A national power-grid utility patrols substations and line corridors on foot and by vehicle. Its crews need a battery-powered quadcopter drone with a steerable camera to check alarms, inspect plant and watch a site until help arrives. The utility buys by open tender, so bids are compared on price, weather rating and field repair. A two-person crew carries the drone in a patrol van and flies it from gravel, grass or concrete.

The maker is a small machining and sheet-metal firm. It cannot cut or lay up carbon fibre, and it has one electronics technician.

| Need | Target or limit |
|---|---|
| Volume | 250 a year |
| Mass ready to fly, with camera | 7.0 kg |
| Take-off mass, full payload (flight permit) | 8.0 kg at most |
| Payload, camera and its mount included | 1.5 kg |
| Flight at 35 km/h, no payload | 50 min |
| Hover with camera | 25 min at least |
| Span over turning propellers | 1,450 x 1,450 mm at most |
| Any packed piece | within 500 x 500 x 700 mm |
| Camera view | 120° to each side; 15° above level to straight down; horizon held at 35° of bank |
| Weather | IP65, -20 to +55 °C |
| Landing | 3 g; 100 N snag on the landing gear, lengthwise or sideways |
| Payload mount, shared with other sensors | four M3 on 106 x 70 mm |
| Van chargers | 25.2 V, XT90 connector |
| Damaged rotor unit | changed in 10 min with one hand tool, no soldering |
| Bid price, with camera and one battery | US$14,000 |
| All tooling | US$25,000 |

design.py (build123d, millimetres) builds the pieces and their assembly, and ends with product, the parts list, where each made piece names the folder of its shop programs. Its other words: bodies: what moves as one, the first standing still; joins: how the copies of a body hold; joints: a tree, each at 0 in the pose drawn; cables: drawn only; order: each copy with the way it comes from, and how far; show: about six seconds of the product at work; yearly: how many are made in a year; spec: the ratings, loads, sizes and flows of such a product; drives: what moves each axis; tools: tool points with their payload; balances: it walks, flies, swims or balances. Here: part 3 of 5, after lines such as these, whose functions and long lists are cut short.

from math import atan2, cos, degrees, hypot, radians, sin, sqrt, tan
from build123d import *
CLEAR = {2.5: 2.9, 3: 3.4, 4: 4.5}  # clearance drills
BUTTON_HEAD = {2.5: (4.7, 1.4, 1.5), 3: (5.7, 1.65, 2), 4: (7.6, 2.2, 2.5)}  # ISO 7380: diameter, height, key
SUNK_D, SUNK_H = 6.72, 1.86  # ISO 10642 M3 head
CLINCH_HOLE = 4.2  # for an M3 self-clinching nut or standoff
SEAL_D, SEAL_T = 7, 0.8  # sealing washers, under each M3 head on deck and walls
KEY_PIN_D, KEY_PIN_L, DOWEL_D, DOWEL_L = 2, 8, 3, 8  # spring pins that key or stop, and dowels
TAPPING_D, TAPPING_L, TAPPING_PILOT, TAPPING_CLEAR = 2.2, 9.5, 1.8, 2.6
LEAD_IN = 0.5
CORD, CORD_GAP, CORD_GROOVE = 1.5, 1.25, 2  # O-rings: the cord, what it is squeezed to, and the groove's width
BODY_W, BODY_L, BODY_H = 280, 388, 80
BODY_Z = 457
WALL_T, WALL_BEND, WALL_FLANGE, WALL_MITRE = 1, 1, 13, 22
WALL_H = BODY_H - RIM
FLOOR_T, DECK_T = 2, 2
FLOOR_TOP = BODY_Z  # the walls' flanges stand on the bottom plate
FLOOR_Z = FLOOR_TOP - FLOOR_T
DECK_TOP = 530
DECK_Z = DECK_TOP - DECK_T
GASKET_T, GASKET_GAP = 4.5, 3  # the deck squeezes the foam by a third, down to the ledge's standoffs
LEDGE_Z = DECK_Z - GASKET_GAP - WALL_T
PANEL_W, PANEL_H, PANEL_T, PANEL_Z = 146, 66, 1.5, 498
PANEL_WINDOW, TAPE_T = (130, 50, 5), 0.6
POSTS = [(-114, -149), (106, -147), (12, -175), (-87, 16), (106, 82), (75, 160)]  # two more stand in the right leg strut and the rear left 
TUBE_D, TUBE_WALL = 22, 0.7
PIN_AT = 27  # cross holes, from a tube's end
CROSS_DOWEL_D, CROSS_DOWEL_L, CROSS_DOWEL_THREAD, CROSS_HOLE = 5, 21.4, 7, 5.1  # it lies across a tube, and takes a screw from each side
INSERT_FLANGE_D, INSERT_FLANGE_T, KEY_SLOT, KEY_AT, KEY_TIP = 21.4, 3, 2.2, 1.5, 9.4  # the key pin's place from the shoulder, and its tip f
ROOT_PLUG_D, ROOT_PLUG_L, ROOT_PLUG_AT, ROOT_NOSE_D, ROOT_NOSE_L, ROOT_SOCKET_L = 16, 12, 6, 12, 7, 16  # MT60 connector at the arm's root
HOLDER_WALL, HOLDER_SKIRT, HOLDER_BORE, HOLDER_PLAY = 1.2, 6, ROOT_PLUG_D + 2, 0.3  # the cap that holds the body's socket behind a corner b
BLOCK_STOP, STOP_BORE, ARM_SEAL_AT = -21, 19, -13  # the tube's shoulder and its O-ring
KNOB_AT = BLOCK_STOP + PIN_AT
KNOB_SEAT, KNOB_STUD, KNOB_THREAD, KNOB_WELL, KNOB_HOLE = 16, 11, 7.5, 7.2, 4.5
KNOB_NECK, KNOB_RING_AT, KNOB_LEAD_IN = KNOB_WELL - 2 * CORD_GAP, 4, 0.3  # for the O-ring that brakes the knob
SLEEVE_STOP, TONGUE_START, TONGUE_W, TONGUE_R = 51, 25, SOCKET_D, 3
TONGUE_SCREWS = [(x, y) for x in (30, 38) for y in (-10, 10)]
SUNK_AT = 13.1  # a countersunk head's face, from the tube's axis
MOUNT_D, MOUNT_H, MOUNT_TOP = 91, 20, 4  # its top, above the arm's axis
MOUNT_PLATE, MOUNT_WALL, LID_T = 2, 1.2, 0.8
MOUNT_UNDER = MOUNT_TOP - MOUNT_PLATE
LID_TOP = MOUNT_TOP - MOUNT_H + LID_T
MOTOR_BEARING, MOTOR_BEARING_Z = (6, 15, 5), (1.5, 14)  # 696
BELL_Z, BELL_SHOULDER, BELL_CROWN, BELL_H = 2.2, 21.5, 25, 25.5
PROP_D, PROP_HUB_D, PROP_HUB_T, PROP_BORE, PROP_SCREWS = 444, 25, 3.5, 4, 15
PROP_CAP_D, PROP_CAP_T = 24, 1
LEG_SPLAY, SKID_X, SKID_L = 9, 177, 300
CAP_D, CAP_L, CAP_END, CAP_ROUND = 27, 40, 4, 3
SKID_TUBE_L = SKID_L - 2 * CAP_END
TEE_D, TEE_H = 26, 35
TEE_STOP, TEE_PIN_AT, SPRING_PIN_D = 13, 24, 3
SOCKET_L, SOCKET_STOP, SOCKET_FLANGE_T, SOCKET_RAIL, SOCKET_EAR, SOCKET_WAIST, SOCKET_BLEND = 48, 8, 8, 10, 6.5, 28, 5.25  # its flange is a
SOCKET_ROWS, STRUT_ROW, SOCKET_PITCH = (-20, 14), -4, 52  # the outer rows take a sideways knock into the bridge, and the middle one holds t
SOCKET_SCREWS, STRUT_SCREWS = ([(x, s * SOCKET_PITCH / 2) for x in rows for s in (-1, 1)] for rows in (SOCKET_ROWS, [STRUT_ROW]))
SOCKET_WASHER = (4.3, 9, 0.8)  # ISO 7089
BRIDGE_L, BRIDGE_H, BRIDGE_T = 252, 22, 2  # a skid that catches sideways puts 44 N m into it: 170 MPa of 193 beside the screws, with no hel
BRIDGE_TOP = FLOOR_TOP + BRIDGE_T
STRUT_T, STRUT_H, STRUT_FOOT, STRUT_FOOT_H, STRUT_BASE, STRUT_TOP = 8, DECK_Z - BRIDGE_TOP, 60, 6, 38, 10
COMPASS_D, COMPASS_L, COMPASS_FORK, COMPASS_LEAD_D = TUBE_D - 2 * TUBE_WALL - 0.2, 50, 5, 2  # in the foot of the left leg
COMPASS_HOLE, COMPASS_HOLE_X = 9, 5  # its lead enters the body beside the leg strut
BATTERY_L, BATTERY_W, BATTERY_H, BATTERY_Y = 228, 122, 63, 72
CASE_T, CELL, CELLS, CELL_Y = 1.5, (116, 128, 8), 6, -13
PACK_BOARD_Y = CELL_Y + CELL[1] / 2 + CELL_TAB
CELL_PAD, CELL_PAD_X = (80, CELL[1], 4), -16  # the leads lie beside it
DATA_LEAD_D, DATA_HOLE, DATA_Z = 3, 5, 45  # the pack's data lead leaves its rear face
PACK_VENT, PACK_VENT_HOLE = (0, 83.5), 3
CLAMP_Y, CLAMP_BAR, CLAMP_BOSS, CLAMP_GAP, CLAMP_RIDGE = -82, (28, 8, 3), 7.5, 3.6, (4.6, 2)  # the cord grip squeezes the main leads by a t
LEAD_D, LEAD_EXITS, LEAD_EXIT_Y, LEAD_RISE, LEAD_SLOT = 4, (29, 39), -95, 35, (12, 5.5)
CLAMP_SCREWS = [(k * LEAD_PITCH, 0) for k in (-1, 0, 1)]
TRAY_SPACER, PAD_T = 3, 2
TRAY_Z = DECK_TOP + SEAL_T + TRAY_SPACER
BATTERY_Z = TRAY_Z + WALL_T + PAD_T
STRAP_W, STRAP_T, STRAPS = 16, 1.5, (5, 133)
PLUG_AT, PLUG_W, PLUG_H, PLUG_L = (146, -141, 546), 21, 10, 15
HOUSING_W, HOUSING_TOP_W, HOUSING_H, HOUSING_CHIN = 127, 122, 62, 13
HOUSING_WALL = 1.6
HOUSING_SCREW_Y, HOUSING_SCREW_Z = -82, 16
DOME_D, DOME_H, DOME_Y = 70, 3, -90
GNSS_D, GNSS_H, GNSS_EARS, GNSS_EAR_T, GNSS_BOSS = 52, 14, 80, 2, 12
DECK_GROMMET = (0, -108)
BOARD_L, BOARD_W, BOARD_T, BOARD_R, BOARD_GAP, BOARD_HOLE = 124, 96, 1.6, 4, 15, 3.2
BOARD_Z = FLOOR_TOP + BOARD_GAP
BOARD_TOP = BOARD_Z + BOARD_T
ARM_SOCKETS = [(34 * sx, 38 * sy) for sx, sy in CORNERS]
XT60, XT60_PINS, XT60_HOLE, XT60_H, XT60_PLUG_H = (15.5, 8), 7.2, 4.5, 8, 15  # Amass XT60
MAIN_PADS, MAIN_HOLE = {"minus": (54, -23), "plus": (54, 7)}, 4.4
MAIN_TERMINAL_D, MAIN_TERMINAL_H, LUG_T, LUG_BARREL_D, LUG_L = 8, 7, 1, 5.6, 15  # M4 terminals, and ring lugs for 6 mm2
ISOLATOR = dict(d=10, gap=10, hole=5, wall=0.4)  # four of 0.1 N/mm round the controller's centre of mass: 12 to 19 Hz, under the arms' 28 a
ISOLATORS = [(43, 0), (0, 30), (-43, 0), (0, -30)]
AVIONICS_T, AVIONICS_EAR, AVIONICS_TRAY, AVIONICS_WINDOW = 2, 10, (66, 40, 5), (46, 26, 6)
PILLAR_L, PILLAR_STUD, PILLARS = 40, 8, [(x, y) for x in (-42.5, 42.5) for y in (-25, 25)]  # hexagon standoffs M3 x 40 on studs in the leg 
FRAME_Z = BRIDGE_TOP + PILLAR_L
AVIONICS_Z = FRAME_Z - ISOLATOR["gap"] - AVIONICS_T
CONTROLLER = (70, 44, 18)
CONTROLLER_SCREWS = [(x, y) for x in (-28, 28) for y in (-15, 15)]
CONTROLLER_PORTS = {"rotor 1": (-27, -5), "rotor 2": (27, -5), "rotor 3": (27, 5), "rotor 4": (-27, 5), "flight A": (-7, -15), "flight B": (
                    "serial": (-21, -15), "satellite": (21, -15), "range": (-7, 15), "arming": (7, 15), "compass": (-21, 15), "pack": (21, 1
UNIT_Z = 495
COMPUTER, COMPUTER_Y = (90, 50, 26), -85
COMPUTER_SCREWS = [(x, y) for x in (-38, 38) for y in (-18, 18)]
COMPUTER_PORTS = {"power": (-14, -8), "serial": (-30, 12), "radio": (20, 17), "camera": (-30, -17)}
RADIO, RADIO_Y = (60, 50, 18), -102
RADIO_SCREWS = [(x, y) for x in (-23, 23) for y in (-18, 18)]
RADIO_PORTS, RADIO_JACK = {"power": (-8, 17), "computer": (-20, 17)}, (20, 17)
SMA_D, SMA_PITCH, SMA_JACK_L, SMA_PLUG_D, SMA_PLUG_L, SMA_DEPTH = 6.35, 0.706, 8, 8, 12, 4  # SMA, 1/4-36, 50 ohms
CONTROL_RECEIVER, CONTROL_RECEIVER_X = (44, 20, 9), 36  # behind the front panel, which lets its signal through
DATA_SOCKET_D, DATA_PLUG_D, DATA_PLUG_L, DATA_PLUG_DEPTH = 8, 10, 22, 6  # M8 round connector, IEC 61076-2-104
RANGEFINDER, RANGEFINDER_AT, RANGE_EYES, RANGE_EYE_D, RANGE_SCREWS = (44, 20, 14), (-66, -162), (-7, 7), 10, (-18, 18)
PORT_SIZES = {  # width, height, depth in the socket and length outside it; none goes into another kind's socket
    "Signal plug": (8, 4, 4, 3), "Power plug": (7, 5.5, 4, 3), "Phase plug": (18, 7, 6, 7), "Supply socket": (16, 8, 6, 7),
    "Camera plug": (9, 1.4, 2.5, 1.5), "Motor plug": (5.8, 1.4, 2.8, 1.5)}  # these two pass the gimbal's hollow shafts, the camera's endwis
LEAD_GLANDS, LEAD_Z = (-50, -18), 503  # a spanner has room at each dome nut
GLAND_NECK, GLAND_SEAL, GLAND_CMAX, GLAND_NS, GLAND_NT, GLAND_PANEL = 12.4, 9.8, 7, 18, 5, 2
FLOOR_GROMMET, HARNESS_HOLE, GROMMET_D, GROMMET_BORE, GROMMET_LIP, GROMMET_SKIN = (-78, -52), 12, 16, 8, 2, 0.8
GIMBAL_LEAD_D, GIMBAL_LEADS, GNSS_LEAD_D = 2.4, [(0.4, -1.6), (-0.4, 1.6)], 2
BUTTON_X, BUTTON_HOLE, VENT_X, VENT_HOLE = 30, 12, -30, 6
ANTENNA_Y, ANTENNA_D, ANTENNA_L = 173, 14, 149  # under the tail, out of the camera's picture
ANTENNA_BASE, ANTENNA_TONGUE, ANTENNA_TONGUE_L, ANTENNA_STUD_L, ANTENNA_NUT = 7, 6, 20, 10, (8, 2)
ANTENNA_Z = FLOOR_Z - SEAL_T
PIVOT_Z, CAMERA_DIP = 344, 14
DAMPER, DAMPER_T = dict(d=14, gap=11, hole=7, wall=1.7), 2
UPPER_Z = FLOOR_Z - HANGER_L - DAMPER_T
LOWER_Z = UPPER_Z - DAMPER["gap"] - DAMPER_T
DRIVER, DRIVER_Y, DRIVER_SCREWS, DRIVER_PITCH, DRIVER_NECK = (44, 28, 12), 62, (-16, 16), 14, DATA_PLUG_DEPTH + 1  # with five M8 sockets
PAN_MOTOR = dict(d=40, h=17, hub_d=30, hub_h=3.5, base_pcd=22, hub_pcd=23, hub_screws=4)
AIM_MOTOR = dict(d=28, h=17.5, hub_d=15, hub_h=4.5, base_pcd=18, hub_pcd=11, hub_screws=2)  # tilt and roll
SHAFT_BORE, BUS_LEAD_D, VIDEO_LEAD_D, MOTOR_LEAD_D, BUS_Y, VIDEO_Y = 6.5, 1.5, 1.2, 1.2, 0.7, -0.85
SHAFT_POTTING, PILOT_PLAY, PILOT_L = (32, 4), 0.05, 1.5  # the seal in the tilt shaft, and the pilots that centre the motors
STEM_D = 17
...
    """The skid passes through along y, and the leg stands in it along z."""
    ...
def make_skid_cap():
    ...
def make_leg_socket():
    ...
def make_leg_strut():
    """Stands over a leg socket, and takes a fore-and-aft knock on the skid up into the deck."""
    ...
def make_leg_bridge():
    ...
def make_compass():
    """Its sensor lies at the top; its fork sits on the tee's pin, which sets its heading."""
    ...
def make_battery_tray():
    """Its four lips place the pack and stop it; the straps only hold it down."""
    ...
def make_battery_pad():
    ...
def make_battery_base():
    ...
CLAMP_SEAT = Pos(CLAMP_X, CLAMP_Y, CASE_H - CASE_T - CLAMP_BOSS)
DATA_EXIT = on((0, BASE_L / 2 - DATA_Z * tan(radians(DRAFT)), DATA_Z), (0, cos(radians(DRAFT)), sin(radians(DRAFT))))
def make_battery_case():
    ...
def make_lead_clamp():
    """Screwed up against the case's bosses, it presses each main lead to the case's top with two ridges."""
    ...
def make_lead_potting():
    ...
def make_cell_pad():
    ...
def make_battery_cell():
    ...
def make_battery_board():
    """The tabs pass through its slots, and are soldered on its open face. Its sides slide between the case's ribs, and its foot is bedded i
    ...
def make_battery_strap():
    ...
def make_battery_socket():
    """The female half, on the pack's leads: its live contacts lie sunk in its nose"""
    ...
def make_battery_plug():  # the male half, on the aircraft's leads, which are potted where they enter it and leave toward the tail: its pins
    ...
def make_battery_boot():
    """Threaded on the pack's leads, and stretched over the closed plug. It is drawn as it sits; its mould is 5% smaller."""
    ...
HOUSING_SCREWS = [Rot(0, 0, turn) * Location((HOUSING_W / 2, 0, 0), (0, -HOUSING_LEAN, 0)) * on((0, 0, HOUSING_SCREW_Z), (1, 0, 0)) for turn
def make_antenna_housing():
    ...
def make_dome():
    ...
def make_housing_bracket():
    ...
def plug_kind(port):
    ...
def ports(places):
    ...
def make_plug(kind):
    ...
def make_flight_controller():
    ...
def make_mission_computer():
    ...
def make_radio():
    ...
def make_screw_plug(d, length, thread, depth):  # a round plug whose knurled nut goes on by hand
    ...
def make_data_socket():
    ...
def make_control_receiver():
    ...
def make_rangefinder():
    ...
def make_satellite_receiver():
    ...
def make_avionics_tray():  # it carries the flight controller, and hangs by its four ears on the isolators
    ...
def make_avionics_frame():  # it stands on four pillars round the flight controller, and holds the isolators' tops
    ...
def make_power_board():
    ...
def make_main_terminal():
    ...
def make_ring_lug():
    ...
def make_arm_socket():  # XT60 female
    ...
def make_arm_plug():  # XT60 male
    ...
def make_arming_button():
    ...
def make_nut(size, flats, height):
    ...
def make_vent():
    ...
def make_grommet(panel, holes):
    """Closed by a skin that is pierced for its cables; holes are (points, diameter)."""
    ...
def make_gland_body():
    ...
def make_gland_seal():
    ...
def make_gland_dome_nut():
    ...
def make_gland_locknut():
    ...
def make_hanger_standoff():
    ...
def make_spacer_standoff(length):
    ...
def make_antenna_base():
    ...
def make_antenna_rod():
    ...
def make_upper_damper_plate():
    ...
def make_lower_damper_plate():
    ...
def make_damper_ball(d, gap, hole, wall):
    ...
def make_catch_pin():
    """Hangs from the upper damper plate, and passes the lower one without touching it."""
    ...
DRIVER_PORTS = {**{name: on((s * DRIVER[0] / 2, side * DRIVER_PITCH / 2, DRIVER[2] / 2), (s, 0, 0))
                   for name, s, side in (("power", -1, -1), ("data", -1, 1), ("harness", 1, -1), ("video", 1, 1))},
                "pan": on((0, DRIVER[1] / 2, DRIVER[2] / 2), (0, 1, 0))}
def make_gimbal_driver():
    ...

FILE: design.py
def make_gimbal_stator(d, h, hub_h, base_pcd, **_):  # base with its encoder, and the wound core
    with BuildPart() as stator:
        Cylinder(d / 2, 4, align=LOW)
        Cylinder(d / 2 - 3, h - hub_h - 2, align=LOW)
        Cylinder(SHAFT_BORE / 2 + 1.1, h, align=LOW, mode=Mode.SUBTRACT)
        bore([on((x, y, 0), DOWN) for x, y in ring(base_pcd, 4, 45)], 2.5, 5)
    return stator.part


def make_gimbal_rotor(d, h, hub_d, hub_h, hub_pcd, hub_screws, **_):  # bell, hub and hollow shaft
    r, b, top = d / 2, SHAFT_BORE / 2, h - hub_h
    with BuildPart() as rotor:
        revolve(turned([(b, 0.5), (b + 1, 0.5), (b + 1, top - 1.5), (r - 2.7, top - 1.5), (r - 2.7, 4.4), (r, 4.4), (r, top - 0.5), (r - 0.5, top), (hub_d / 2, top), (hub_d / 2, h), (b, h)]))
        bore([on((x, y, h)) for x, y in ring(hub_pcd, hub_screws, 45 * (hub_screws > 2))], 2.5, hub_h + 1)
    return rotor.part


def make_stem():
    r, flange, b = (STEM_D - STEM_PLAY) / 2, PAN_MOTOR["hub_d"] / 2, STEM_BORE / 2
    with BuildPart() as stem:
        revolve(turned([(b, 0), (r - STEM_EDGE, 0), (r, STEM_EDGE), (r, STEM_L - STEM_FLANGE_T), (flange, STEM_L - STEM_FLANGE_T), (flange, STEM_L), (b, STEM_L)]))
        bore([on((x, y, STEM_L)) for x, y in HUB_SPOTS], CLEAR[2.5], STEM_FLANGE_T)
        tapped([on((0, y, 0), DOWN) for y in STEM_SCREWS], 2.5, STEM_THREAD)
    return stem.part


def yoke_outline():
    with BuildSketch() as outline:
        for r, mode in ((YOKE_R, Mode.ADD), (YOKE_IN, Mode.SUBTRACT)):
            with Locations((0, YOKE_RISE - YOKE_R)):
                SlotCenterToCenter(2 * YOKE_R, 2 * r, rotation=90, mode=mode)
        with Locations((0, -YOKE_W / 2)):
            Rectangle(3 * YOKE_R, 2 * YOKE_R, align=(Align.CENTER, Align.MIN), mode=Mode.INTERSECT)
    return outline.sketch

def make_yoke():
    """An arch over the camera, with its origin on the tilt axis."""
    reach = YOKE_IN + GROOVE_DEPTH - GROOVE_R
    with BuildPart() as yoke:
        extrude(Plane.XZ * yoke_outline(), YOKE_W / 2, both=True)
        with BuildSketch(Plane.YZ):  # round ends about the tilt axis
            Rectangle(2 * YOKE_W, YOKE_W, align=(Align.CENTER, Align.MAX))
            Circle(YOKE_W / 2, mode=Mode.SUBTRACT)
        extrude(amount=YOKE_R, both=True, mode=Mode.SUBTRACT)
        with BuildSketch(Plane.XZ):  # the harness runs from the stem to the tilt motor in this groove
            with BuildLine(mode=Mode.PRIVATE) as way:
                CenterArc((0, YOKE_RISE), reach, 0, 90)
                Line((reach, YOKE_RISE), (reach, 0))
            SlotArc(way.wire(), 2 * GROOVE_R)
        extrude(amount=GROOVE_W / 2, both=True, mode=Mode.SUBTRACT)
        bore([on((0, 0, YOKE_TOP), DOWN)], STEM_D, YOKE_T)  # the stem's seat
        bore([on((0, 0, YOKE_TOP))], YOKE_HOLE, YOKE_T)
        bore([on((0, y, YOKE_TOP)) for y in STEM_SCREWS], CLEAR[2.5], YOKE_T)
        bore([on((0, y, YOKE_SPOT_Z)) for y in STEM_SCREWS], YOKE_SPOT_D, YOKE_T)
        pivots = [*[on((YOKE_R, y, 0), (1, 0, 0)) for y in YOKE_SCREWS], on((-YOKE_R, 0, 0), (-1, 0, 0))]  # for the tilt motor's hub and the axle
        bore(pivots, CLEAR[2.5], YOKE_T)
        bore(pivots, YOKE_SPOT_D, YOKE_SINK)
        stop = [on((-YOKE_R, 0, TILT_STOP_R), (-1, 0, 0))]  # for the tilt's stop screw
        bore(stop, 2.5, YOKE_T + 1)
        bore(stop, YOKE_SPOT_D, YOKE_SINK)
    return yoke.part


def make_tilt_axle():
    """Its screw draws the collar against the yoke, so the camera comes out with this one, the stop screw and the motor hub's two."""
    r, collar = AXLE_D / 2, AXLE_COLLAR_D / 2
    with BuildPart() as axle:
        revolve(turned([(1.25, 0), (collar, 0), (collar, AXLE_COLLAR_L), (r, AXLE_COLLAR_L), (r, AXLE_L - AXLE_EDGE), (r - AXLE_EDGE, AXLE_L), (1.25, AXLE_L)]))
    return axle.part


def barrel(z, wall=0):
    """The camera's radius that far ahead of the tilt axis, outside or within a wall."""
    return CAMERA_R - BARREL_ARC + sqrt((BARREL_ARC - wall) ** 2 - z ** 2)


def kidneys():
    with BuildSketch() as pockets:
        for middle in (90, 270):
            with BuildLine(mode=Mode.PRIVATE) as arc:
                CenterArc((0, 0), TROUGH_MID, middle - KIDNEY_ARC / 2, KIDNEY_ARC)
            SlotArc(arc.wire(), KIDNEY_W)
    return pockets.sketch


AIM_PILOT, HUB_PILOT = AIM_MOTOR["d"] + PILOT_PLAY, AIM_MOTOR["hub_d"] + PILOT_PLAY
BACK_R, HEAD_VENT = sqrt(CAMERA_R ** 2 - WEIGHT_SEAT ** 2), (0, -TROUGH_MID)


def make_camera_body():
    """The ball behind the nose, with z along the lens. It is the camera's heat sink, and seats both motors."""
    spigot, groove, relief, thread_r = SPIGOT_D / 2, NOSE_SEAT / 2 - CORD_GAP, RELIEF_D / 2, NOSE_THREAD / 2
    low, high, jacket, pilot, step = NOSE_SEAL_AT - CORD_GROOVE / 2, NOSE_SEAL_AT + CORD_GROOVE / 2, JACKET_BORE / 2, AIM_PILOT / 2, PILOT_L - ROLL_SEAT
    right, left = (1, 0, 0), (-1, 0, 0)
    with BuildPart() as body:
        with BuildSketch(Plane.XZ):
            with BuildLine():
                RadiusArc((BACK_R, -WEIGHT_SEAT), (CAMERA_R, 0), -CAMERA_R)
                RadiusArc((CAMERA_R, 0), (barrel(SEAM_AT), SEAM_AT), -BARREL_ARC)
                Polyline((barrel(SEAM_AT), SEAM_AT), (spigot, SEAM_AT), (spigot, low), (groove, low), (groove, high), (spigot, high), (spigot, RELIEF_AT), (relief, RELIEF_AT),
                         (relief, RELIEF_AT + RELIEF_W), (thread_r, RELIEF_AT + RELIEF_W), (thread_r, SPIGOT_END - LEAD_IN), (thread_r - LEAD_IN, SPIGOT_END),
                         (TROUGH_D / 2, SPIGOT_END), (TROUGH_D / 2, SEAM_AT), (JACKET_D / 2, SEAM_AT), (JACKET_D / 2, JACKET_END), (jacket + LEAD_IN, JACKET_END),
                         (jacket, JACKET_END - LEAD_IN), (jacket, step), (pilot + LEAD_IN, step), (pilot, step - LEAD_IN), (pilot, -ROLL_SEAT), (0, -ROLL_SEAT), (0, -WEIGHT_SEAT),
                         (BACK_R, -WEIGHT_SEAT))
            make_face()
        revolve()
        extrude(Pos(0, 0, KIDNEY_FLOOR) * kidneys(), SEAM_AT - KIDNEY_FLOOR, UP, mode=Mode.SUBTRACT)
        bore([on((*HEAD_VENT, KIDNEY_FLOOR))], VENT_HOLE, CAMERA_R)
        bore([on((LEAD_WAY_X, 0, JACKET_END))], LEAD_WAY_D, JACKET_END - LEAD_WAY_FLOOR)
        with Locations((LEAD_WAY_X, 0, SEAM_AT)):
            Box(LEAD_WAY_D, LEAD_WAY_D, JACKET_END, align=(Align.MIN, Align.CENTER, Align.MIN), mode=Mode.SUBTRACT)
        with Locations((ROLL_STOP_X, 0, SPIGOT_END)):  # the step whose ends stop the roll
            Box(JACKET_D, 2 * JACKET_D, JACKET_END, align=(Align.MAX, Align.CENTER, Align.MIN), mode=Mode.SUBTRACT)
        bore([on((x, y, -ROLL_SEAT)) for x, y in AIM_SPOTS], CLEAR[2.5], WEIGHT_SEAT - ROLL_SEAT)

        well = [on((CAMERA_R, 0, 0), right)]  # for the tilt motor, which stands on an O-ring
        bore(well, WELL_D, CAMERA_R - WELL_FLOOR - PILOT_L)
        bore(well, AIM_PILOT, CAMERA_R - WELL_FLOOR)
        bore(well, WELL_HOLE, CAMERA_R)
        with BuildSketch(Plane.YZ.offset(WELL_FLOOR)):
            Circle((TILT_SEAL + CORD + CORD_GROOVE) / 2)
            Circle((TILT_SEAL + CORD - CORD_GROOVE) / 2, mode=Mode.SUBTRACT)
        extrude(amount=-CORD_GAP, mode=Mode.SUBTRACT)
        bore([on((WELL_FLOOR, y, z), right) for y, z in AIM_SPOTS], CLEAR[2.5], WELL_WALL)

        bore([on((-CAMERA_R, 0, 0), left)], CARRIER_SEAT, CAMERA_R - CARRIER_FACE + CARRIER_L)  # for the bearing carrier, which hides the ways to the tilt motor's screws
        with Locations(on((-CARRIER_LEAD_IN, 0, 0), left)):
            Cone(CARRIER_SEAT / 2, CARRIER_SEAT / 2 + 3, 3, align=LOW, mode=Mode.SUBTRACT)
        bore([on((-CARRIER_FACE, y, z), left) for y, z in AIM_SPOTS], HEAD_SPOT_D, CARRIER_FACE + WELL_FLOOR - WELL_WALL)
        bore([on((CARRIER_SCREW_AT - CARRIER_FACE, 0, SEAM_AT))], CLEAR[2.5], SEAM_AT)
    return body.part


NOSE_BEND_AT = sqrt((BARREL_ARC - NOSE_T) ** 2 - (BARREL_ARC - CAMERA_R + NOSE_CORE / 2) ** 2)  # where the wall has thinned to its size


def make_camera_nose():
    """A thin barrel that screws onto the body over an O-ring."""
    seat, thread_r, core, window = NOSE_SEAT / 2, NOSE_THREAD / 2, NOSE_CORE / 2, (WINDOW_D + WINDOW_PLAY) / 2
    face, ledge = NOSE_L - NOSE_FACE_T, WINDOW_AT + WINDOW_T
    with BuildPart() as nose:
        with BuildSketch(Plane.XZ) as section:
            with BuildLine():
                RadiusArc((barrel(SEAM_AT), SEAM_AT), (NOSE_R, NOSE_L), -BARREL_ARC)
                Polyline((NOSE_R, NOSE_L), (BEZEL_D / 2, NOSE_L), (LENS_D / 2, NOSE_L - BEZEL_DEPTH), (LENS_D / 2, ledge), (window, ledge), (window, face), (barrel(face, NOSE_T), face))
                RadiusArc((barrel(face, NOSE_T), face), (core, NOSE_BEND_AT), BARREL_ARC - NOSE_T)
                Polyline((core, NOSE_BEND_AT), (core, NOSE_THREAD_END), (thread_r, NOSE_THREAD_END), (thread_r, RELIEF_AT + LEAD_IN + seat - thread_r), (seat, RELIEF_AT + LEAD_IN),
                         (seat, SEAM_AT + LEAD_IN), (seat + LEAD_IN, SEAM_AT), (barrel(SEAM_AT), SEAM_AT))
            make_face()
            fillet(section.vertices().sort_by_distance((NOSE_R, NOSE_L, 0))[0], NOSE_ROUND)
        revolve()
    return nose.part


def tilt_groove():
    """Its ends stop the tilt 3 degrees past the range."""
    with BuildSketch() as groove:
        with BuildLine(mode=Mode.PRIVATE) as track:
            CenterArc((0, 0), TILT_STOP_R, 90 - TILT_UP - 1, TILT_UP + TILT_DOWN + 2)
        SlotArc(track.wire(), TILT_GROOVE_W)
    return groove.sketch


def make_bearing_carrier():
    """A plug with an O-ring in the body's left side; the tilt bearing sits in its blind seat, and one screw from inside holds and clocks it."""
    r, groove, low, high = CARRIER_D / 2, CARRIER_SEAT / 2 - CORD_GAP, -CARRIER_SEAL_AT - CORD_GROOVE / 2, CORD_GROOVE / 2 - CARRIER_SEAL_AT
    with BuildPart() as carrier:
        revolve(turned([(0, -CARRIER_L), (r - LEAD_IN, -CARRIER_L), (r, LEAD_IN - CARRIER_L), (r, low), (groove, low), (groove, high), (r, high), (r, -AXLE_EDGE), (r - AXLE_EDGE, 0), (0, 0)]))
        face = [on((0, 0, 0))]
        bore(face, BEARING_SEAT, TILT_BEARING[2])
        bore(face, CARRIER_RELIEF[0], TILT_BEARING[2] + CARRIER_RELIEF[1])
        lead_in(face, BEARING_SEAT, AXLE_EDGE)
        extrude(tilt_groove(), TILT_GROOVE_DEPTH, DOWN, mode=Mode.SUBTRACT)
        tapped([on((r, 0, -CARRIER_SCREW_AT), (1, 0, 0))], 2.5, CARRIER_THREAD)
    return carrier.part


def make_shaft_potting():
    with BuildPart() as potting:
        with BuildSketch(Plane.YZ.offset(SHAFT_POTTING[0])):
            Circle(SHAFT_BORE / 2)
            pierce([([(BUS_Y, 0)], BUS_LEAD_D), ([(VIDEO_Y, 0)], VIDEO_LEAD_D)])
        extrude(amount=SHAFT_POTTING[1])
    return potting.part


SPLITTER_SOCKETS = {name: Location((0, y, SPLITTER[2]), (0, 0, 90)) for name, y in SPLITTER_PORTS.items()}


def make_bus_splitter():
    with BuildPart() as splitter:
        Box(*SPLITTER, align=LOW)
        ports(SPLITTER_SOCKETS)
    return splitter.part


def make_camera_window():
    with BuildPart() as window:
        Cylinder(WINDOW_D / 2, WINDOW_T, align=LOW)
    return window.part


CRADLE_SINK_D = SUNK_D + MODULE_D - 2 * MODULE_SUNK_AT


def make_roll_cradle():
    """A cup that is centred on the roll motor's hub, and takes the camera module's spigot; as wide as the module, it adds to its cooling face."""
    with BuildPart() as cradle:
        with Locations((0, 0, -PILOT_L)):
            Cylinder(MODULE_D / 2, CRADLE_L + PILOT_L, align=LOW)
        mouth, back = [on((0, 0, CRADLE_L))], [on((0, 0, -PILOT_L), DOWN)]
        bore(mouth, CRADLE_BORE, CRADLE_L - CRADLE_T)
        lead_in(mouth, CRADLE_BORE, KNOB_LEAD_IN)
        bore(back, HUB_PILOT, PILOT_L)
        lead_in(back, HUB_PILOT, KNOB_LEAD_IN)
        bore([on((x, y, CRADLE_T)) for x, y in CRADLE_SPOTS], CLEAR[2.5], CRADLE_T)
        bore([on((x, y, CRADLE_T)) for x, y in CRADLE_SPOTS], YOKE_SPOT_D, CRADLE_SINK)
        cross_sinks((0, 0, MODULE_SCREW_AT), SIDES, MODULE_D, CRADLE_SINK_D)
    return cradle.part


def make_balance_weight():
    """Brings the camera's centre of mass onto the tilt axis; its bevel clears the yoke. It is bonded to the body, and the roll motor's screws pass it on sealing washers."""
    with BuildPart() as weight:
        revolve(turned([(0, 0), (WEIGHT_D / 2, 0), (WEIGHT_D / 2, WEIGHT_RIM), (WEIGHT_TOP_D / 2, WEIGHT_T), (0, WEIGHT_T)]))
        bore([on((x, y, WEIGHT_T)) for x, y in AIM_SPOTS], WEIGHT_SINK_D, WEIGHT_T - WEIGHT_GRIP)
        bore([on((x, y, WEIGHT_T)) for x, y in AIM_SPOTS], CLEAR[2.5], WEIGHT_T)
    return weight.part


MODULE_PORT, ROLL_STOP = Location((0, MODULE_D / 2, MODULE_PORT_AT), (-90, 0, 0)), on((-ROLL_STOP_SEAT, 0, ROLL_STOP_AT), (-1, 0, 0))


def make_camera_module():
    r, spigot = MODULE_D / 2, MODULE_SPIGOT_D / 2
    with BuildPart() as module:
        revolve(turned([(0, -MODULE_SPIGOT_L), (spigot, -MODULE_SPIGOT_L), (spigot, 0), (r, 0), (r, MODULE_L), (r - 2, MODULE_L), (r - 4, MODULE_L - 2), (0, MODULE_L - 2)]))
        bore([on((0, s * spigot, MODULE_SCREW_AT - CRADLE_L), (0, s, 0)) for s in (-1, 1)], 3, spigot - 1)
        bore([ROLL_STOP * Pos(0, 0, 1)], HEAD_SPOT_D, 1)
        bore([ROLL_STOP], 2.5, ROLL_STOP_THREAD)
        ports({"video": MODULE_PORT})
    return module.part


# Standard fasteners

def make_button_screw(size, length):
    d, h, key = BUTTON_HEAD[size]
    with BuildPart() as screw:
        with BuildSketch(Plane.XZ):
            with BuildLine():
                Polyline((0.3 * d + 0.1, h), (0, h), (0, -length), (0.38 * size, -length), (size / 2, 0.12 * size - length), (size / 2, 0), (d / 2, 0), (d / 2, 0.15 * h))
                RadiusArc((d / 2, 0.15 * h), (0.3 * d + 0.1, h), -0.6 * d)
            make_face()
        revolve()
        with BuildSketch(Plane.XY.offset(h)):
            RegularPolygon(key / 2, 6, major_radius=False)
        extrude(amount=-0.65 * h, mode=Mode.SUBTRACT)
    return screw.part


def make_cap_screw(size, length):  # ISO 4762
    head = 1.8 * size
    with BuildPart() as screw:
        revolve(turned([(0, -length), (0.38 * size, -length), (size / 2, 0.12 * size - length), (size / 2, 0), (head / 2, 0), (head / 2, 0.9 * size), (head / 2 - 0.1 * size, size), (0, size)]))
        with BuildSketch(Plane.XY.offset(size)):
            RegularPolygon(0.4 * size, 6, major_radius=False)
        extrude(amount=-0.55 * size, mode=Mode.SUBTRACT)
    return screw.part


def make_clinch_stud():
    with BuildPart() as stud:
        Cylinder(1.5, PILLAR_STUD, align=LOW)
        chamfer(stud.edges().sort_by(Axis.Z)[-1], 0.35)
    return stud.part


def make_sunk_screw(length):
    with BuildPart() as screw:
        revolve(turned([(0, -length), (1.2, -length), (1.5, 0.3 - length), (1.5, -SUNK_H), (SUNK_D / 2, 0), (0, 0)]))
        with BuildSketch():
            RegularPolygon(1, 6, major_radius=False)
        extrude(amount=-1.2, mode=Mode.SUBTRACT)
    return screw.part


def make_tapping_screw():
    r = TAPPING_D / 2
    with BuildPart() as screw:
        revolve(turned([(0, -TAPPING_L), (0.2, -TAPPING_L), (r, 1.8 - TAPPING_L), (r, 0), (2.1, 0), (2.1, 1), (1.4, 1.8), (0, 1.8)]))
        with Locations((0, 0, 1.8)), PolarLocations(0, 2, 0, 180):
            Box(2.2, 0.5, 0.9, align=HIGH, mode=Mode.SUBTRACT)
    return screw.part


def make_clinch_nut():
    with BuildPart() as nut:
        revolve(turned([(1.5, -0.9), (CLINCH_HOLE / 2, -0.9), (CLINCH_HOLE / 2, 0), (3.15, 0), (3.15, 1.5), (1.5, 1.5)]))
    return nut.part


def make_spring_pin(d, length):
    with BuildPart() as pin:
        Cylinder(d / 2, length)
        chamfer(pin.edges().filter_by(GeomType.CIRCLE), 0.1 * d)
        Cylinder(0.3 * d, length, mode=Mode.SUBTRACT)
        with Locations((0, -d / 2, 0)):
            Box(0.4, d, length, mode=Mode.SUBTRACT)
    return pin.part


def make_dowel():
    with BuildPart() as dowel:
        Cylinder(DOWEL_D / 2, DOWEL_L, align=LOW)
        chamfer(dowel.edges().filter_by(GeomType.CIRCLE), 0.3)
    return dowel.part


def make_o_ring(inside):
    with BuildPart() as o_ring:
        Torus((inside + CORD) / 2, CORD / 2)
    return o_ring.part


# Where the small pieces go

def spots(points, z, facing=UP, frames=(Location(),)):
    return [frame * on((x, y, z), facing) for frame in frames for x, y in points]


BATTERY = Pos(0, BATTERY_Y, BATTERY_Z)
HOUSING_SIDES = [Pos(0, HOUSING_SCREW_Y, DECK_TOP) * place for place in HOUSING_SCREWS]
CONTROLLER_PLACE = Pos(0, 0, AVIONICS_Z + AVIONICS_T)
CONTROL_PLACE = Location(Plane((CONTROL_RECEIVER_X, -BODY_L / 2 - TAPE_T, PANEL_Z), (1, 0, 0), (0, 1, 0)))
DATA_PLACE = on((0, BODY_L / 2, UNIT_Z), (0, 1, 0))
DATA_PLUG_PLACE = DATA_PLACE * Pos(0, 0, DATA_PLUG_DEPTH + 3)
PACK_DATA = BATTERY * Pos(0, 0, CASE_T) * DATA_EXIT
SMA_PLACES = [RADIO_PLACE * Pos(*RADIO_JACK, RADIO[2] + SMA_JACK_L), Pos(0, ANTENNA_Y, ANTENNA_Z + ANTENNA_STUD_L)]
LUG_PLACES = [PAN * Pos(x, y, BOARD_TOP + MAIN_TERMINAL_H) for x, y in MAIN_PADS.values()]
COMPASS_PLACE = FEET[1] * Pos(0, 0, TEE_PIN_AT + SPRING_PIN_D / 2)
WEIGHT_PLACE = HEAD * Location((0, 0, -WEIGHT_SEAT), (180, 0, 0))
SPLITTER_PLACE = HEAD * Pos(SPLITTER_X, 0, SEAM_AT)
RANGE_PLACE = Pos(*RANGEFINDER_AT, FLOOR_TOP)
GNSS_PLACE = Pos(0, DOME_Y, DECK_TOP + HOUSING_H - GNSS_BOSS)
DRIVER_PLACE = PAN * Pos(0, DRIVER_Y, LOWER_Z + DAMPER_T)
DRIVER_PLUGS = {name: DRIVER_PLACE * place * Pos(0, 0, DRIVER_NECK) for name, place in DRIVER_PORTS.items()}
BUTTON_PLACE = on((BUTTON_X, BODY_L / 2, UNIT_Z), (0, 1, 0))
GLAND_PLACES = [on((BODY_W / 2 - WALL_T, y, LEAD_Z), (-1, 0, 0)) for y in LEAD_GLANDS]  # their domes point inward
ALONG_ARM = Location(Plane((0, 0, 0), UP, (1, 0, 0)))
ARM_ENDS = [root * Pos(BLOCK_STOP, 0, 0) * ALONG_ARM for root in ROOTS]
SKIDS = [foot * Location(Plane((0, 0, 0), (1, 0, 0), (0, 1, 0))) for foot in FEET]
SEALED = {  # the faces on which a sealing washer lies, by what stands on it
    "Deck screw": spots(BLOCK_DECK_SPOTS[:-1] + STRUT_SPOTS[1:] + EDGE_SPOTS, DECK_TOP), "Deck post": spots(POSTS + STRUT_SPOTS[:1] + BLOCK_DECK_SPOTS[-1:], DECK_TOP),
    "Tray spacer": spots(TRAY_SPOTS, DECK_TOP), "Bracket screw": spots(BRACKET_SPOTS, DECK_Z, DOWN),
    "Computer screw": spots(COMPUTER_SCREWS, -WALL_T, DOWN, [COMPUTER_PLACE]), "Radio screw": spots(RADIO_SCREWS, -WALL_T, DOWN, [RADIO_PLACE])}
ON_WASHER = Pos(0, 0, SEAL_T)
PLUGS = {  # the small plugs, by unit and socket
    **{("controller", name): CONTROLLER_PLACE * Pos(x, y, CONTROLLER[2]) for name, (x, y) in CONTROLLER_PORTS.items()},
    **{("computer", name): COMPUTER_PLACE * Pos(x, y, COMPUTER[2]) for name, (x, y) in COMPUTER_PORTS.items()},
    **{("radio", name): RADIO_PLACE * Pos(x, y, RADIO[2]) for name, (x, y) in RADIO_PORTS.items()},
    ("rangefinder", "signal"): RANGE_PLACE * Pos(0, 0, RANGEFINDER[2]),
    ("receiver", "signal"): GNSS_PLACE * Location((0, DECK_GROMMET[1] - DOME_Y, -GNSS_H / 2), (180, 0, 0)),
    ("control", "signal"): CONTROL_PLACE * Pos(0, 0, CONTROL_RECEIVER[2]),
    **{(f"drive {k}", name): tip * Pos(0, 0, LID_TOP) * place for k, tip in enumerate(TIPS, 1) for name, place in ESC_PORTS.items()},
    **{("splitter", name): SPLITTER_PLACE * place for name, place in SPLITTER_SOCKETS.items()},
    ("module", "video"): MODULE_PLACE * MODULE_PORT}
PLUGS_OF = {kind: [key for key in PLUGS if plug_kind(key[1]) == kind] for kind in PORT_SIZES}

if __name__ == "__main__":
    block, knob, post, standoff, insert, sleeve = make_corner_block(), make_lock_knob(), make_deck_post(), make_standoff(), make_tube_insert(), make_sleeve()
    arm, mount, lid, esc, thermal_pad, cap_plate = make_arm_tube(), make_motor_mount(), make_mount_lid(), make_speed_controller(), make_thermal_pad(), make_cap_plate()
    base, stator, windings, magnets, bell, shaft, clip = make_motor_base(), make_motor_stator(), make_motor_windings(), make_motor_magnets(), make_motor_bell(), make_motor_shaft(), make_motor_clip()
    inner, outer, ccw, cw = make_inner_ring(MOTOR_BEARING), make_outer_ring(MOTOR_BEARING), make_propeller(1), make_propeller(-1)
    leg, skid, tee, skid_cap, leg_socket, spring_pin = make_leg_tube(), make_skid_tube(), make_tee(), make_skid_cap(), make_leg_socket(), make_spring_pin(SPRING_PIN_D, TEE_D)
    cell, strap, ball, arm_socket, arm_plug = make_battery_cell(), make_battery_strap(), make_damper_ball(**DAMPER), make_arm_socket(), make_arm_plug()
    signal_plug, power_plug, sma_plug = make_plug("Signal plug"), make_plug("Power plug"), make_screw_plug(SMA_PLUG_D, SMA_PLUG_L, SMA_D, SMA_DEPTH)
    phase_plug, supply_socket, motor_plug, m8_plug = make_plug("Phase plug"), make_plug("Supply socket"), make_plug("Motor plug"), make_screw_plug(DATA_PLUG_D, DATA_PLUG_L, DATA_SOCKET_D, DATA_PLUG_DEPTH)
    holder, socket_potting = make_socket_holder(), make_sleeve_ring(ROOT_PLUG_D, HOLDER_BORE, BLOCK_BACK - SOCKET_BACK)
    root_plug, root_socket, cross_dowel, terminal, lug = make_root_plug(), make_root_socket(), make_cross_dowel(), make_main_terminal(), make_ring_lug()
    dowel, key_pin, catch_pin, washer = make_dowel(), make_spring_pin(KEY_PIN_D, KEY_PIN_L), make_catch_pin(), make_sleeve_ring(3, SEAL_D, SEAL_T)
    ledge_standoff, stud, pillar, socket_washer = make_sleeve_ring(3, CLINCH_HOLE, WALL_T + GASKET_GAP), make_clinch_stud(), make_spacer_standoff(PILLAR_L), make_sleeve_ring(*SOCKET_WASHER)

    aim_stator, aim_rotor, isolator, roll_washer = make_gimbal_stator(**AIM_MOTOR), make_gimbal_rotor(**AIM_MOTOR), make_damper_ball(**ISOLATOR), make_sleeve_ring(*ROLL_WASHER)
    m25x6, m25x8, m25x10, m3x5, m3x6, m3x8, m3x10, m3x12, m4x6, m4x8, m4x12, m4x16 = [
        make_button_screw(*size) for size in ((2.5, 6), (2.5, 8), (2.5, 10), (3, 5), (3, 6), (3, 8), (3, 10), (3, 12), (4, 6), (4, 8), (4, 12), (4, 16))]
    sunk, long_sunk, tapping, clinch, arm_seal, knob_ring = make_sunk_screw(8), make_sunk_screw(12), make_tapping_screw(), make_clinch_nut(), make_o_ring(TUBE_D), make_o_ring(4.5)
    tray_spacer, hanger, board_spacer = make_sleeve_ring(3.2, 6, TRAY_SPACER), make_hanger_standoff(), make_spacer_standoff(BOARD_GAP)
    strut, arm_potting, lead_potting, vent = make_leg_strut(), make_arm_potting(), make_lead_potting(), make_vent()
    gland, gland_seal, gland_dome, gland_nut = make_gland_body(), make_gland_seal(), make_gland_dome_nut(), make_gland_locknut()
    assembly = Compound(children=[
        Pos(0, 0, FLOOR_Z) * make_bottom_plate(),  # Bottom plate-1
        Pos(0, 0, BODY_Z + WALL_H) * make_rim(),  # Rim-1
        FRONT * make_front_wall(),  # Front wall-1
        REAR * make_rear_wall(),  # Rear wall-1
        LEFT * make_left_wall(),  # Left wall-1
        RIGHT * make_right_wall(),  # Right wall-1
        Pos(0, 0, LEDGE_Z) * make_ledge(),  # Ledge-1
        *[p * ledge_standoff for p in spots(EDGE_SPOTS, LEDGE_Z)],  # Ledge standoff
        Location((0, -BODY_L / 2, PANEL_Z), (90, 0, 0)) * make_panel_tape(),  # Panel tape-1
        Location((0, -BODY_L / 2 - TAPE_T, PANEL_Z), (90, 0, 0)) * make_front_panel(),  # Front panel-1
        *[p * clinch for p in spots(FLANGE_SPOTS, BODY_Z + WALL_T)],  # Flange nut
        *[p * m3x6 for p in spots(FLANGE_SPOTS, FLOOR_Z, DOWN)],  # Flange screw
        *[p * block for p in ROOTS],  # Corner block
        *[p * dowel for p in spots(DOWEL_SPOTS, FLOOR_Z)],  # Block dowel
        *[p * on((BLOCK_STOP + KEY_AT, s * (KEY_TIP + KEY_PIN_L / 2), 0), (0, s, 0)) * key_pin for p, s in zip(ROOTS, SPIN)],  # Key pin
        *[p * m3x8 for p in spots(BLOCK_FLOOR_SPOTS, FLOOR_Z, DOWN)],  # Block screw
        *[p * Pos(ARM_SEAL_AT, 0, 0) * ALONG_ARM * arm_seal for p in ROOTS],  # Arm seal
        make_seam_sealant(),  # Seam sealant-1
        *[p * standoff for p in spots(STANDOFF_SPOTS, FLOOR_TOP)],  # Standoff
        *[p * m3x10 for p in spots(STANDOFF_SPOTS, FLOOR_Z, DOWN)],  # Standoff screw
        Pos(0, 0, DECK_Z) * make_deck(),  # Deck-1
        Pos(0, 0, LEDGE_Z + WALL_T) * make_deck_gasket(),  # Deck gasket-1
        *[p * washer for seats in SEALED.values() for p in seats],  # Sealing washer
        *[p * ON_WASHER * m3x8 for p in SEALED["Deck screw"]],  # Deck screw
        *[p * ON_WASHER * post for p in SEALED["Deck post"]],  # Deck post

        *[p * Pos(0, 0, INSERT_FLANGE_T) * arm for p in ARM_ENDS],  # Arm tube
        *[p * Rot(0, 0, 90 - 90 * s) * insert for p, s in zip(ARM_ENDS, SPIN)],  # Tube insert
        *[p * on((SLEEVE_STOP + PIN_AT, -CROSS_DOWEL_L / 2, 0), (0, 1, 0)) * cross_dowel for p in TIPS],  # Cross dowel
        *[p * Pos(KNOB_AT, 0, KNOB_SEAT) * knob for p in ROOTS],  # Lock knob
        *[p * Pos(KNOB_AT, 0, KNOB_SEAT + KNOB_RING_AT) * knob_ring for p in ROOTS],  # Knob ring
        *[p * arm_potting for p in ARM_ENDS],  # Arm potting
        *[p * Pos(0, 0, ROOT_PLUG_AT) * root_plug for p in ARM_ENDS],  # Root plug
        *[p * Pos(0, 0, ROOT_PLUG_AT) * root_socket for p in ARM_ENDS],  # Root socket
        *[p * holder for p in ARM_ENDS],  # Socket holder
        *[p * Pos(0, 0, SOCKET_BACK) * socket_potting for p in ARM_ENDS],  # Socket potting
        *[p * sleeve for p in TIPS],  # Sleeve
        *[p * on((SLEEVE_STOP + PIN_AT, s * SUNK_AT, 0), (0, s, 0)) * sunk for p in TIPS for s in (1, -1)],  # Sleeve screw
        *[p * mount for p in TIPS],  # Motor mount
        *[p * m3x8 for p in spots(TONGUE_SCREWS, MOUNT_TOP, UP, TIPS)],  # Mount screw
        *[p * Pos(0, 0, LID_TOP - LID_T) * lid for p in TIPS],  # Mount lid
        *[p * m3x6 for p in spots(LOBE_SPOTS, LID_TOP - LID_T, DOWN, TIPS)],  # Lid screw
        *[p * Pos(0, 0, LID_TOP) * thermal_pad for p in TIPS],  # Thermal pad
        *[p * Pos(0, 0, LID_TOP) * esc for p in TIPS],  # Speed controller
        *[p * m3x6 for p in spots(ESC_SPOTS, LID_TOP - LID_T, DOWN, TIPS)],  # Speed controller screw
        *[PLUGS[key] * phase_plug for key in PLUGS_OF["Phase plug"]],  # Phase plug
        *[PLUGS[key] * supply_socket for key in PLUGS_OF["Supply socket"]],  # Supply socket
        *[p * base for p in MOTORS],  # Motor base
        *[p * stator for p in MOTORS],  # Motor stator
        *[p * windings for p in MOTORS],  # Motor windings
        *[p * Pos(0, 0, z) * outer for p in MOTORS for z in MOTOR_BEARING_Z],  # Motor bearing outer ring
        *[p * Pos(0, 0, z) * inner for p in ROTORS for z in MOTOR_BEARING_Z],  # Motor bearing inner ring
        *[p * bell for p in ROTORS],  # Motor bell
        *[p * magnets for p in ROTORS],  # Motor rotor magnets
        *[p * shaft for p in ROTORS],  # Motor shaft
        *[p * Pos(0, 0, MOTOR_BEARING_Z[0] - 0.7) * clip for p in ROTORS],  # Motor clip
        *[p * m4x8 for p in spots(MOTOR_SPOTS, MOUNT_UNDER, DOWN, TIPS)],  # Motor screw
        *[p * Pos(0, 0, BELL_H) * ccw for p in ROTORS[0::2]],  # Propeller CCW
        *[p * Pos(0, 0, BELL_H) * cw for p in ROTORS[1::2]],  # Propeller CW
        *[p * Pos(0, 0, BELL_H + PROP_HUB_T) * cap_plate for p in ROTORS],  # Cap plate
        *[p * m3x10 for p in spots(PROP_SPOTS, BELL_H + PROP_HUB_T + PROP_CAP_T, UP, ROTORS)],  # Cap screw

        Pos(0, 0, FLOOR_TOP) * make_leg_bridge(),  # Leg bridge-1
        *[p * leg_socket for p in HIPS],  # Leg socket
        *[p * socket_washer for p in spots(SOCKET_SCREWS, BRIDGE_TOP, UP, LEG_SEATS)],  # Socket washer
        *[p * m4x12 for p in spots(SOCKET_SCREWS, BRIDGE_TOP + SOCKET_WASHER[2], UP, LEG_SEATS)],  # Socket screw
        *[p * Pos(STRUT_ROW, 0, BRIDGE_TOP) * strut for p in LEG_SEATS],  # Leg strut
        *[p * m4x16 for p in spots(STRUT_SCREWS, BRIDGE_TOP + STRUT_FOOT_H, UP, LEG_SEATS)],  # Strut screw
        *[p * Pos(0, 0, TEE_STOP) * leg for p in FEET],  # Leg tube
        *[p * on((0, -CROSS_DOWEL_L / 2, -SOCKET_STOP - PIN_AT), (0, 1, 0)) * cross_dowel for p in HIPS],  # Cross dowel
        *[p * on((0, s * SUNK_AT, -SOCKET_STOP - PIN_AT), (0, s, 0)) * sunk for p in HIPS for s in (1, -1)],  # Leg screw
        *[p * tee for p in FEET],  # Tee
        *[p * Pos(0, 0, -SKID_TUBE_L / 2) * skid for p in SKIDS],  # Skid tube
        *[p * Location((0, 0, z), (0, 90, 0)) * spring_pin for p in FEET for z in (0, TEE_PIN_AT)],  # Tee pin
        *[p * on((0, 0, s * (SKID_L / 2 - CAP_L)), (0, 0, s)) * skid_cap for p in SKIDS for s in (1, -1)],  # Skid cap
        COMPASS_PLACE * make_compass(),  # Compass-1
        Pos(*COMPASS_SPOTS[0], FLOOR_Z) * make_sleeve_ring(COMPASS_LEAD_D, COMPASS_HOLE, FLOOR_T + BRIDGE_T),  # Compass potting-1

        *[p * ON_WASHER * tray_spacer for p in SEALED["Tray spacer"]],  # Tray spacer
        Pos(0, BATTERY_Y, TRAY_Z) * make_battery_tray(),  # Battery tray-1
        *[p * m3x12 for p in spots(TRAY_SPOTS, TRAY_Z + WALL_T)],  # Tray screw
        Pos(0, BATTERY_Y, TRAY_Z + WALL_T) * make_battery_pad(),  # Battery pad-1
        BATTERY * make_battery_base(),  # Battery base-1
        BATTERY * Pos(0, 0, CASE_T) * make_battery_case(),  # Battery case-1
        *[BATTERY * Pos(x, LEAD_EXIT_Y, BATTERY_H - CASE_T / 2) * lead_potting for x in LEAD_EXITS],  # Lead potting
        PACK_DATA * Pos(0, 0, -CASE_T) * make_sleeve_ring(DATA_LEAD_D, DATA_HOLE, CASE_T),  # Data potting-1
        BATTERY * Pos(CELL_PAD_X, CELL_Y, CASE_T + CELLS * CELL[2]) * make_cell_pad(),  # Cell pad-1
        *[BATTERY * Pos(0, CELL_Y, CASE_T + k * CELL[2]) * cell for k in range(CELLS)],  # Battery cell
        BATTERY * Pos(0, PACK_BOARD_Y, CASE_T) * make_battery_board(),  # Battery protection board-1
        BATTERY * Pos(0, 0, CASE_T) * CLAMP_SEAT * make_lead_clamp(),  # Lead clamp-1
        *[p * tapping for p in spots(CLAMP_SCREWS, CASE_T - CLAMP_BAR[2], DOWN, [BATTERY * CLAMP_SEAT])],  # Clamp screw
        *[Pos(0, y, TRAY_Z) * strap for y in STRAPS],  # Battery strap
        Pos(*PLUG_AT) * make_battery_plug(),  # Battery plug-1
        Pos(*PLUG_AT) * make_battery_socket(),  # Battery socket-1
        Pos(*PLUG_AT) * make_battery_boot(),  # Battery boot-1
        DATA_PLACE * make_data_socket(),  # Data socket-1
        DATA_PLACE * Pos(0, 0, -WALL_T - 2.5) * make_nut(DATA_SOCKET_D, 10, 2.5),  # Data nut-1
        DATA_PLUG_PLACE * m8_plug,  # Data plug-1
        Location((0, HOUSING_SCREW_Y, DECK_TOP), (0, 0, 90)) * make_housing_bracket(),  # Housing bracket-1
        *[p * clinch for p in spots(BRACKET_SPOTS, DECK_TOP + WALL_T)],  # Bracket nut
        *[p * clinch for p in spots([(0, 0)], -HOUSING_WALL - WALL_T, DOWN, HOUSING_SIDES)],  # Bracket nut
        *[p * ON_WASHER * m3x6 for p in SEALED["Bracket screw"]],  # Bracket screw
        Pos(0, 0, DECK_TOP) * make_antenna_housing(),  # Antenna housing-1
        *[p * m3x6 for p in HOUSING_SIDES],  # Housing screw
        Pos(0, DOME_Y, DECK_TOP + HOUSING_H) * make_dome(),  # Dome-1
        GNSS_PLACE * make_satellite_receiver(),  # Satellite receiver-1
        *[p * tapping for p in spots(ring(GNSS_EARS, 2), -GNSS_EAR_T, DOWN, [GNSS_PLACE])],  # Receiver screw
        Pos(*DECK_GROMMET, DECK_TOP) * make_grommet(DECK_T, [([(0, 0)], GNSS_LEAD_D)]),  # Deck grommet-1

        *[p * board_spacer for p in spots(PAYLOAD_SPOTS, FLOOR_TOP)],  # Board spacer
        PAN * Pos(0, 0, BOARD_Z) * make_power_board(),  # Power board-1
        *[p * m3x6 for p in spots(PAYLOAD_SPOTS, BOARD_TOP)],  # Board screw
        *[PAN * Pos(x, y, BOARD_TOP) * arm_socket for x, y in ARM_SOCKETS],  # Arm socket
        *[PAN * Pos(x, y, BOARD_TOP + XT60_H) * arm_plug for x, y in ARM_SOCKETS],  # Arm plug
        *[p * Pos(0, 0, -MAIN_TERMINAL_H) * terminal for p in LUG_PLACES],  # Main terminal
        *[p * lug for p in LUG_PLACES],  # Ring lug
        *[p * Pos(0, 0, LUG_T) * m4x6 for p in LUG_PLACES],  # Terminal screw
        *[p * stud for p in spots(PILLARS, FLOOR_TOP)],  # Pillar stud
        *[p * pillar for p in spots(PILLARS, BRIDGE_TOP)],  # Avionics pillar
        Pos(0, 0, FRAME_Z) * make_avionics_frame(),  # Avionics frame-1
        *[p * m3x6 for p in spots(PILLARS, FRAME_Z + AVIONICS_T)],  # Avionics screw
        *[p * isolator for p in spots(ISOLATORS, AVIONICS_Z + AVIONICS_T)],  # Isolator
        Pos(0, 0, AVIONICS_Z) * make_avionics_tray(),  # Avionics tray-1
        CONTROLLER_PLACE * make_flight_controller(),  # Flight controller-1
        *[p * m3x6 for p in spots(CONTROLLER_SCREWS, AVIONICS_Z, DOWN)],  # Controller screw
        COMPUTER_PLACE * make_mission_computer(),  # Mission computer-1
        *[p * ON_WASHER * m3x6 for p in SEALED["Computer screw"]],  # Computer screw
        RADIO_PLACE * make_radio(),  # Radio-1
        *[p * ON_WASHER * m3x6 for p in SEALED["Radio screw"]],  # Radio screw
        CONTROL_PLACE * make_control_receiver(),  # Control receiver-1
        RANGE_PLACE * make_rangefinder(),  # Rangefinder-1
        *[p * m3x6 for p in spots(RANGE_SPOTS, FLOOR_Z, DOWN)],  # Rangefinder screw
        *[PLUGS[key] * signal_plug for key in PLUGS_OF["Signal plug"]],  # Signal plug
        *[PLUGS[key] * power_plug for key in PLUGS_OF["Power plug"]],  # Power plug
        *[p * sma_plug for p in SMA_PLACES],  # Antenna plug
        BUTTON_PLACE * make_arming_button(),  # Arming button-1
        BUTTON_PLACE * Pos(0, 0, -WALL_T - 3) * make_nut(BUTTON_HOLE, 14, 3),  # Button nut-1
        on((VENT_X, BODY_L / 2, UNIT_Z), (0, 1, 0)) * vent,  # Vent-1
        BATTERY * on((*PACK_VENT, 0), DOWN) * vent,  # Vent-2
        *[p * gland for p in GLAND_PLACES],  # Gland body
        *[p * gland_seal for p in GLAND_PLACES],  # Gland seal
        *[p * gland_dome for p in GLAND_PLACES],  # Gland dome nut
        *[p * Pos(0, 0, GLAND_PANEL - WALL_T) * gland_nut for p in GLAND_PLACES],  # Gland locknut
        Pos(*FLOOR_GROMMET, FLOOR_TOP) * make_grommet(FLOOR_T, [(GIMBAL_LEADS, GIMBAL_LEAD_D)]),  # Floor grommet-1
        Pos(0, ANTENNA_Y, ANTENNA_Z) * make_antenna_base(),  # Antenna base-1
        Pos(0, ANTENNA_Y, ANTENNA_Z) * make_antenna_rod(),  # Antenna rod-1
        Pos(0, ANTENNA_Y, ANTENNA_Z) * make_sleeve_ring(SMA_D, ANTENNA_D, SEAL_T),  # Antenna washer-1
        Pos(0, ANTENNA_Y, FLOOR_TOP) * make_nut(SMA_D, *ANTENNA_NUT),  # Antenna nut-1

        *[p * hanger for p in spots(PAYLOAD_SPOTS, FLOOR_Z, DOWN)],  # Gimbal hanger
        *[p * m3x5 for p in spots(PAYLOAD_SPOTS, UPPER_Z, DOWN)],  # Gimbal screw
        PAN * Pos(0, 0, UPPER_Z) * make_upper_damper_plate(),  # Upper damper plate-1
        *[p * ball for p in spots(DAMPER_SPOTS, LOWER_Z + DAMPER_T, UP, [PAN])],  # Damper ball
        PAN * Pos(0, 0, LOWER_Z) * make_lower_damper_plate(),  # Lower damper plate-1
        *[p * catch_pin for p in spots(CATCH_SPOTS, UPPER_Z, UP, [PAN])],  # Catch pin
        *[p * m3x6 for p in spots(CATCH_SPOTS, UPPER_Z + DAMPER_T, UP, [PAN])],  # Catch screw
        DRIVER_PLACE * make_gimbal_driver(),  # Gimbal driver-1
        *[p * m3x6 for p in spots([(x, DRIVER_Y) for x in DRIVER_SCREWS], LOWER_Z, DOWN, [PAN])],  # Driver screw
        DRIVER_PLUGS["power"] * m8_plug,  # Gimbal power plug-1
        DRIVER_PLUGS["data"] * m8_plug,  # Gimbal data plug-1
        DRIVER_PLUGS["video"] * m8_plug,  # Gimbal video plug-1
        *[DRIVER_PLUGS[name] * m8_plug for name in ("pan", "harness")],  # Gimbal motor plug
        PAN_PLACE * make_gimbal_stator(**PAN_MOTOR),  # Pan stator-1
        PAN_PLACE * make_gimbal_rotor(**PAN_MOTOR),  # Pan rotor-1
        *[p * m25x6 for p in spots(ring(PAN_MOTOR["base_pcd"], 4, 45), -DAMPER_T, DOWN, [PAN_PLACE])],  # Pan screw
        YOKE * Pos(0, 0, YOKE_TOP) * make_stem(),  # Stem-1
        YOKE * Pos(0, 0, YOKE_TOP) * make_sleeve_ring(*STEM_BUSH, STEM_L - 0.4),  # Stem bush-1
        *[p * m25x6 for p in spots(HUB_SPOTS, STEM_TOP - STEM_FLANGE_T, DOWN, [PAN])],  # Stem screw
        YOKE * make_yoke(),  # Yoke-1
        *[p * m25x10 for p in spots([(0, y) for y in STEM_SCREWS], YOKE_SPOT_Z, DOWN, [YOKE])],  # Yoke screw
        YOKE * on((-YOKE_IN, 0, 0), (1, 0, 0)) * make_tilt_axle(),  # Tilt axle-1
        YOKE * on((YOKE_SINK - YOKE_R, 0, 0), (-1, 0, 0)) * m25x8,  # Axle screw-1
        YOKE * on((YOKE_SINK - YOKE_R, 0, TILT_STOP_R), (-1, 0, 0)) * m25x8,  # Tilt stop screw-1
        YOKE * on((-TILT_BEARING_AT, 0, 0), (-1, 0, 0)) * make_inner_ring(TILT_BEARING),  # Tilt bearing inner ring-1
        YOKE * on((-TILT_BEARING_AT, 0, 0), (-1, 0, 0)) * make_outer_ring(TILT_BEARING),  # Tilt bearing outer ring-1
        TILT_PLACE * aim_stator,  # Tilt stator-1
        TILT_PLACE * Rot(0, 0, -CAMERA_DIP) * aim_rotor,  # Tilt rotor-1
        *[p * m25x6 for p in spots(AIM_SPOTS, -WELL_WALL, DOWN, [TILT_PLACE])],  # Tilt screw

        *[YOKE * on((YOKE_R - YOKE_SINK, y, 0), (1, 0, 0)) * m25x8 for y in YOKE_SCREWS],  # Hub screw
        TILT_PLACE * Pos(0, 0, -CORD_GAP / 2) * make_o_ring(TILT_SEAL),  # Tilt seal-1
        YOKE * make_shaft_potting(),  # Shaft potting-1
        HEAD * make_camera_body(),  # Camera body-1
        HEAD * Pos(*HEAD_VENT, KIDNEY_FLOOR) * vent,  # Vent-3
        CARRIER_PLACE * make_bearing_carrier(),  # Bearing carrier-1
        CARRIER_PLACE * Pos(0, 0, -CARRIER_SEAL_AT) * make_o_ring(CARRIER_SEAL),  # Carrier seal-1
        HEAD * Pos(CARRIER_SCREW_AT - CARRIER_FACE, 0, SEAM_AT) * m25x10,  # Carrier screw-1
        HEAD * make_camera_nose(),  # Camera nose-1
        HEAD * Pos(0, 0, NOSE_SEAL_AT) * make_o_ring(NOSE_SEAL),  # Nose seal-1
        HEAD * Pos(0, 0, WINDOW_AT) * make_camera_window(),  # Camera window-1
        SPLITTER_PLACE * make_bus_splitter(),  # Bus splitter-1
        *[PLUGS[key] * motor_plug for key in PLUGS_OF["Motor plug"]],  # Motor plug
        ROLL_PLACE * aim_stator,  # Roll stator-1
        ROLL_PLACE * Rot(0, 0, 90) * aim_rotor,  # Roll rotor-1
        WEIGHT_PLACE * make_balance_weight(),  # Balance weight-1
        *[p * roll_washer for p in spots(AIM_SPOTS, WEIGHT_GRIP, UP, [WEIGHT_PLACE])],  # Roll washer
        *[p * ON_WASHER * m25x10 for p in spots(AIM_SPOTS, WEIGHT_GRIP, UP, [WEIGHT_PLACE])],  # Roll screw
        CRADLE_PLACE * make_roll_cradle(),  # Roll cradle-1
        *[p * m25x6 for p in spots(CRADLE_SPOTS, CRADLE_T - CRADLE_SINK, UP, [CRADLE_PLACE])],  # Cradle screw
        MODULE_PLACE * make_camera_module(),  # Camera module-1
        *[CRADLE_PLACE * on((0, s * MODULE_SUNK_AT, MODULE_SCREW_AT), (0, s, 0)) * long_sunk for s in (1, -1)],  # Module screw
        MODULE_PLACE * ROLL_STOP * make_cap_screw(2.5, 4),  # Roll stop screw-1
        PLUGS["module", "video"] * make_plug("Camera plug"),  # Camera plug-1
    ])


# Pieces

def made(folder, material, finish, **more):
    return {"folder": folder, "material": material, "finish": finish, **more}


def bought(name, material, finish, grams, **more):
    return {"bought": name, "material": material, "finish": finish, "grams": grams, **more}


def screws(standard, *names, finish="stainless steel"):
    return {name: {"bought": standard, "material": "stainless steel 304", "finish": finish} for name in names}


def locked(standard, *names, **more):
    """Deck posts and gimbal hangers get thread lock too, and the heads under the bottom plate are bedded in sealant."""
    return screws(standard + ", thread lock", *names, **more)
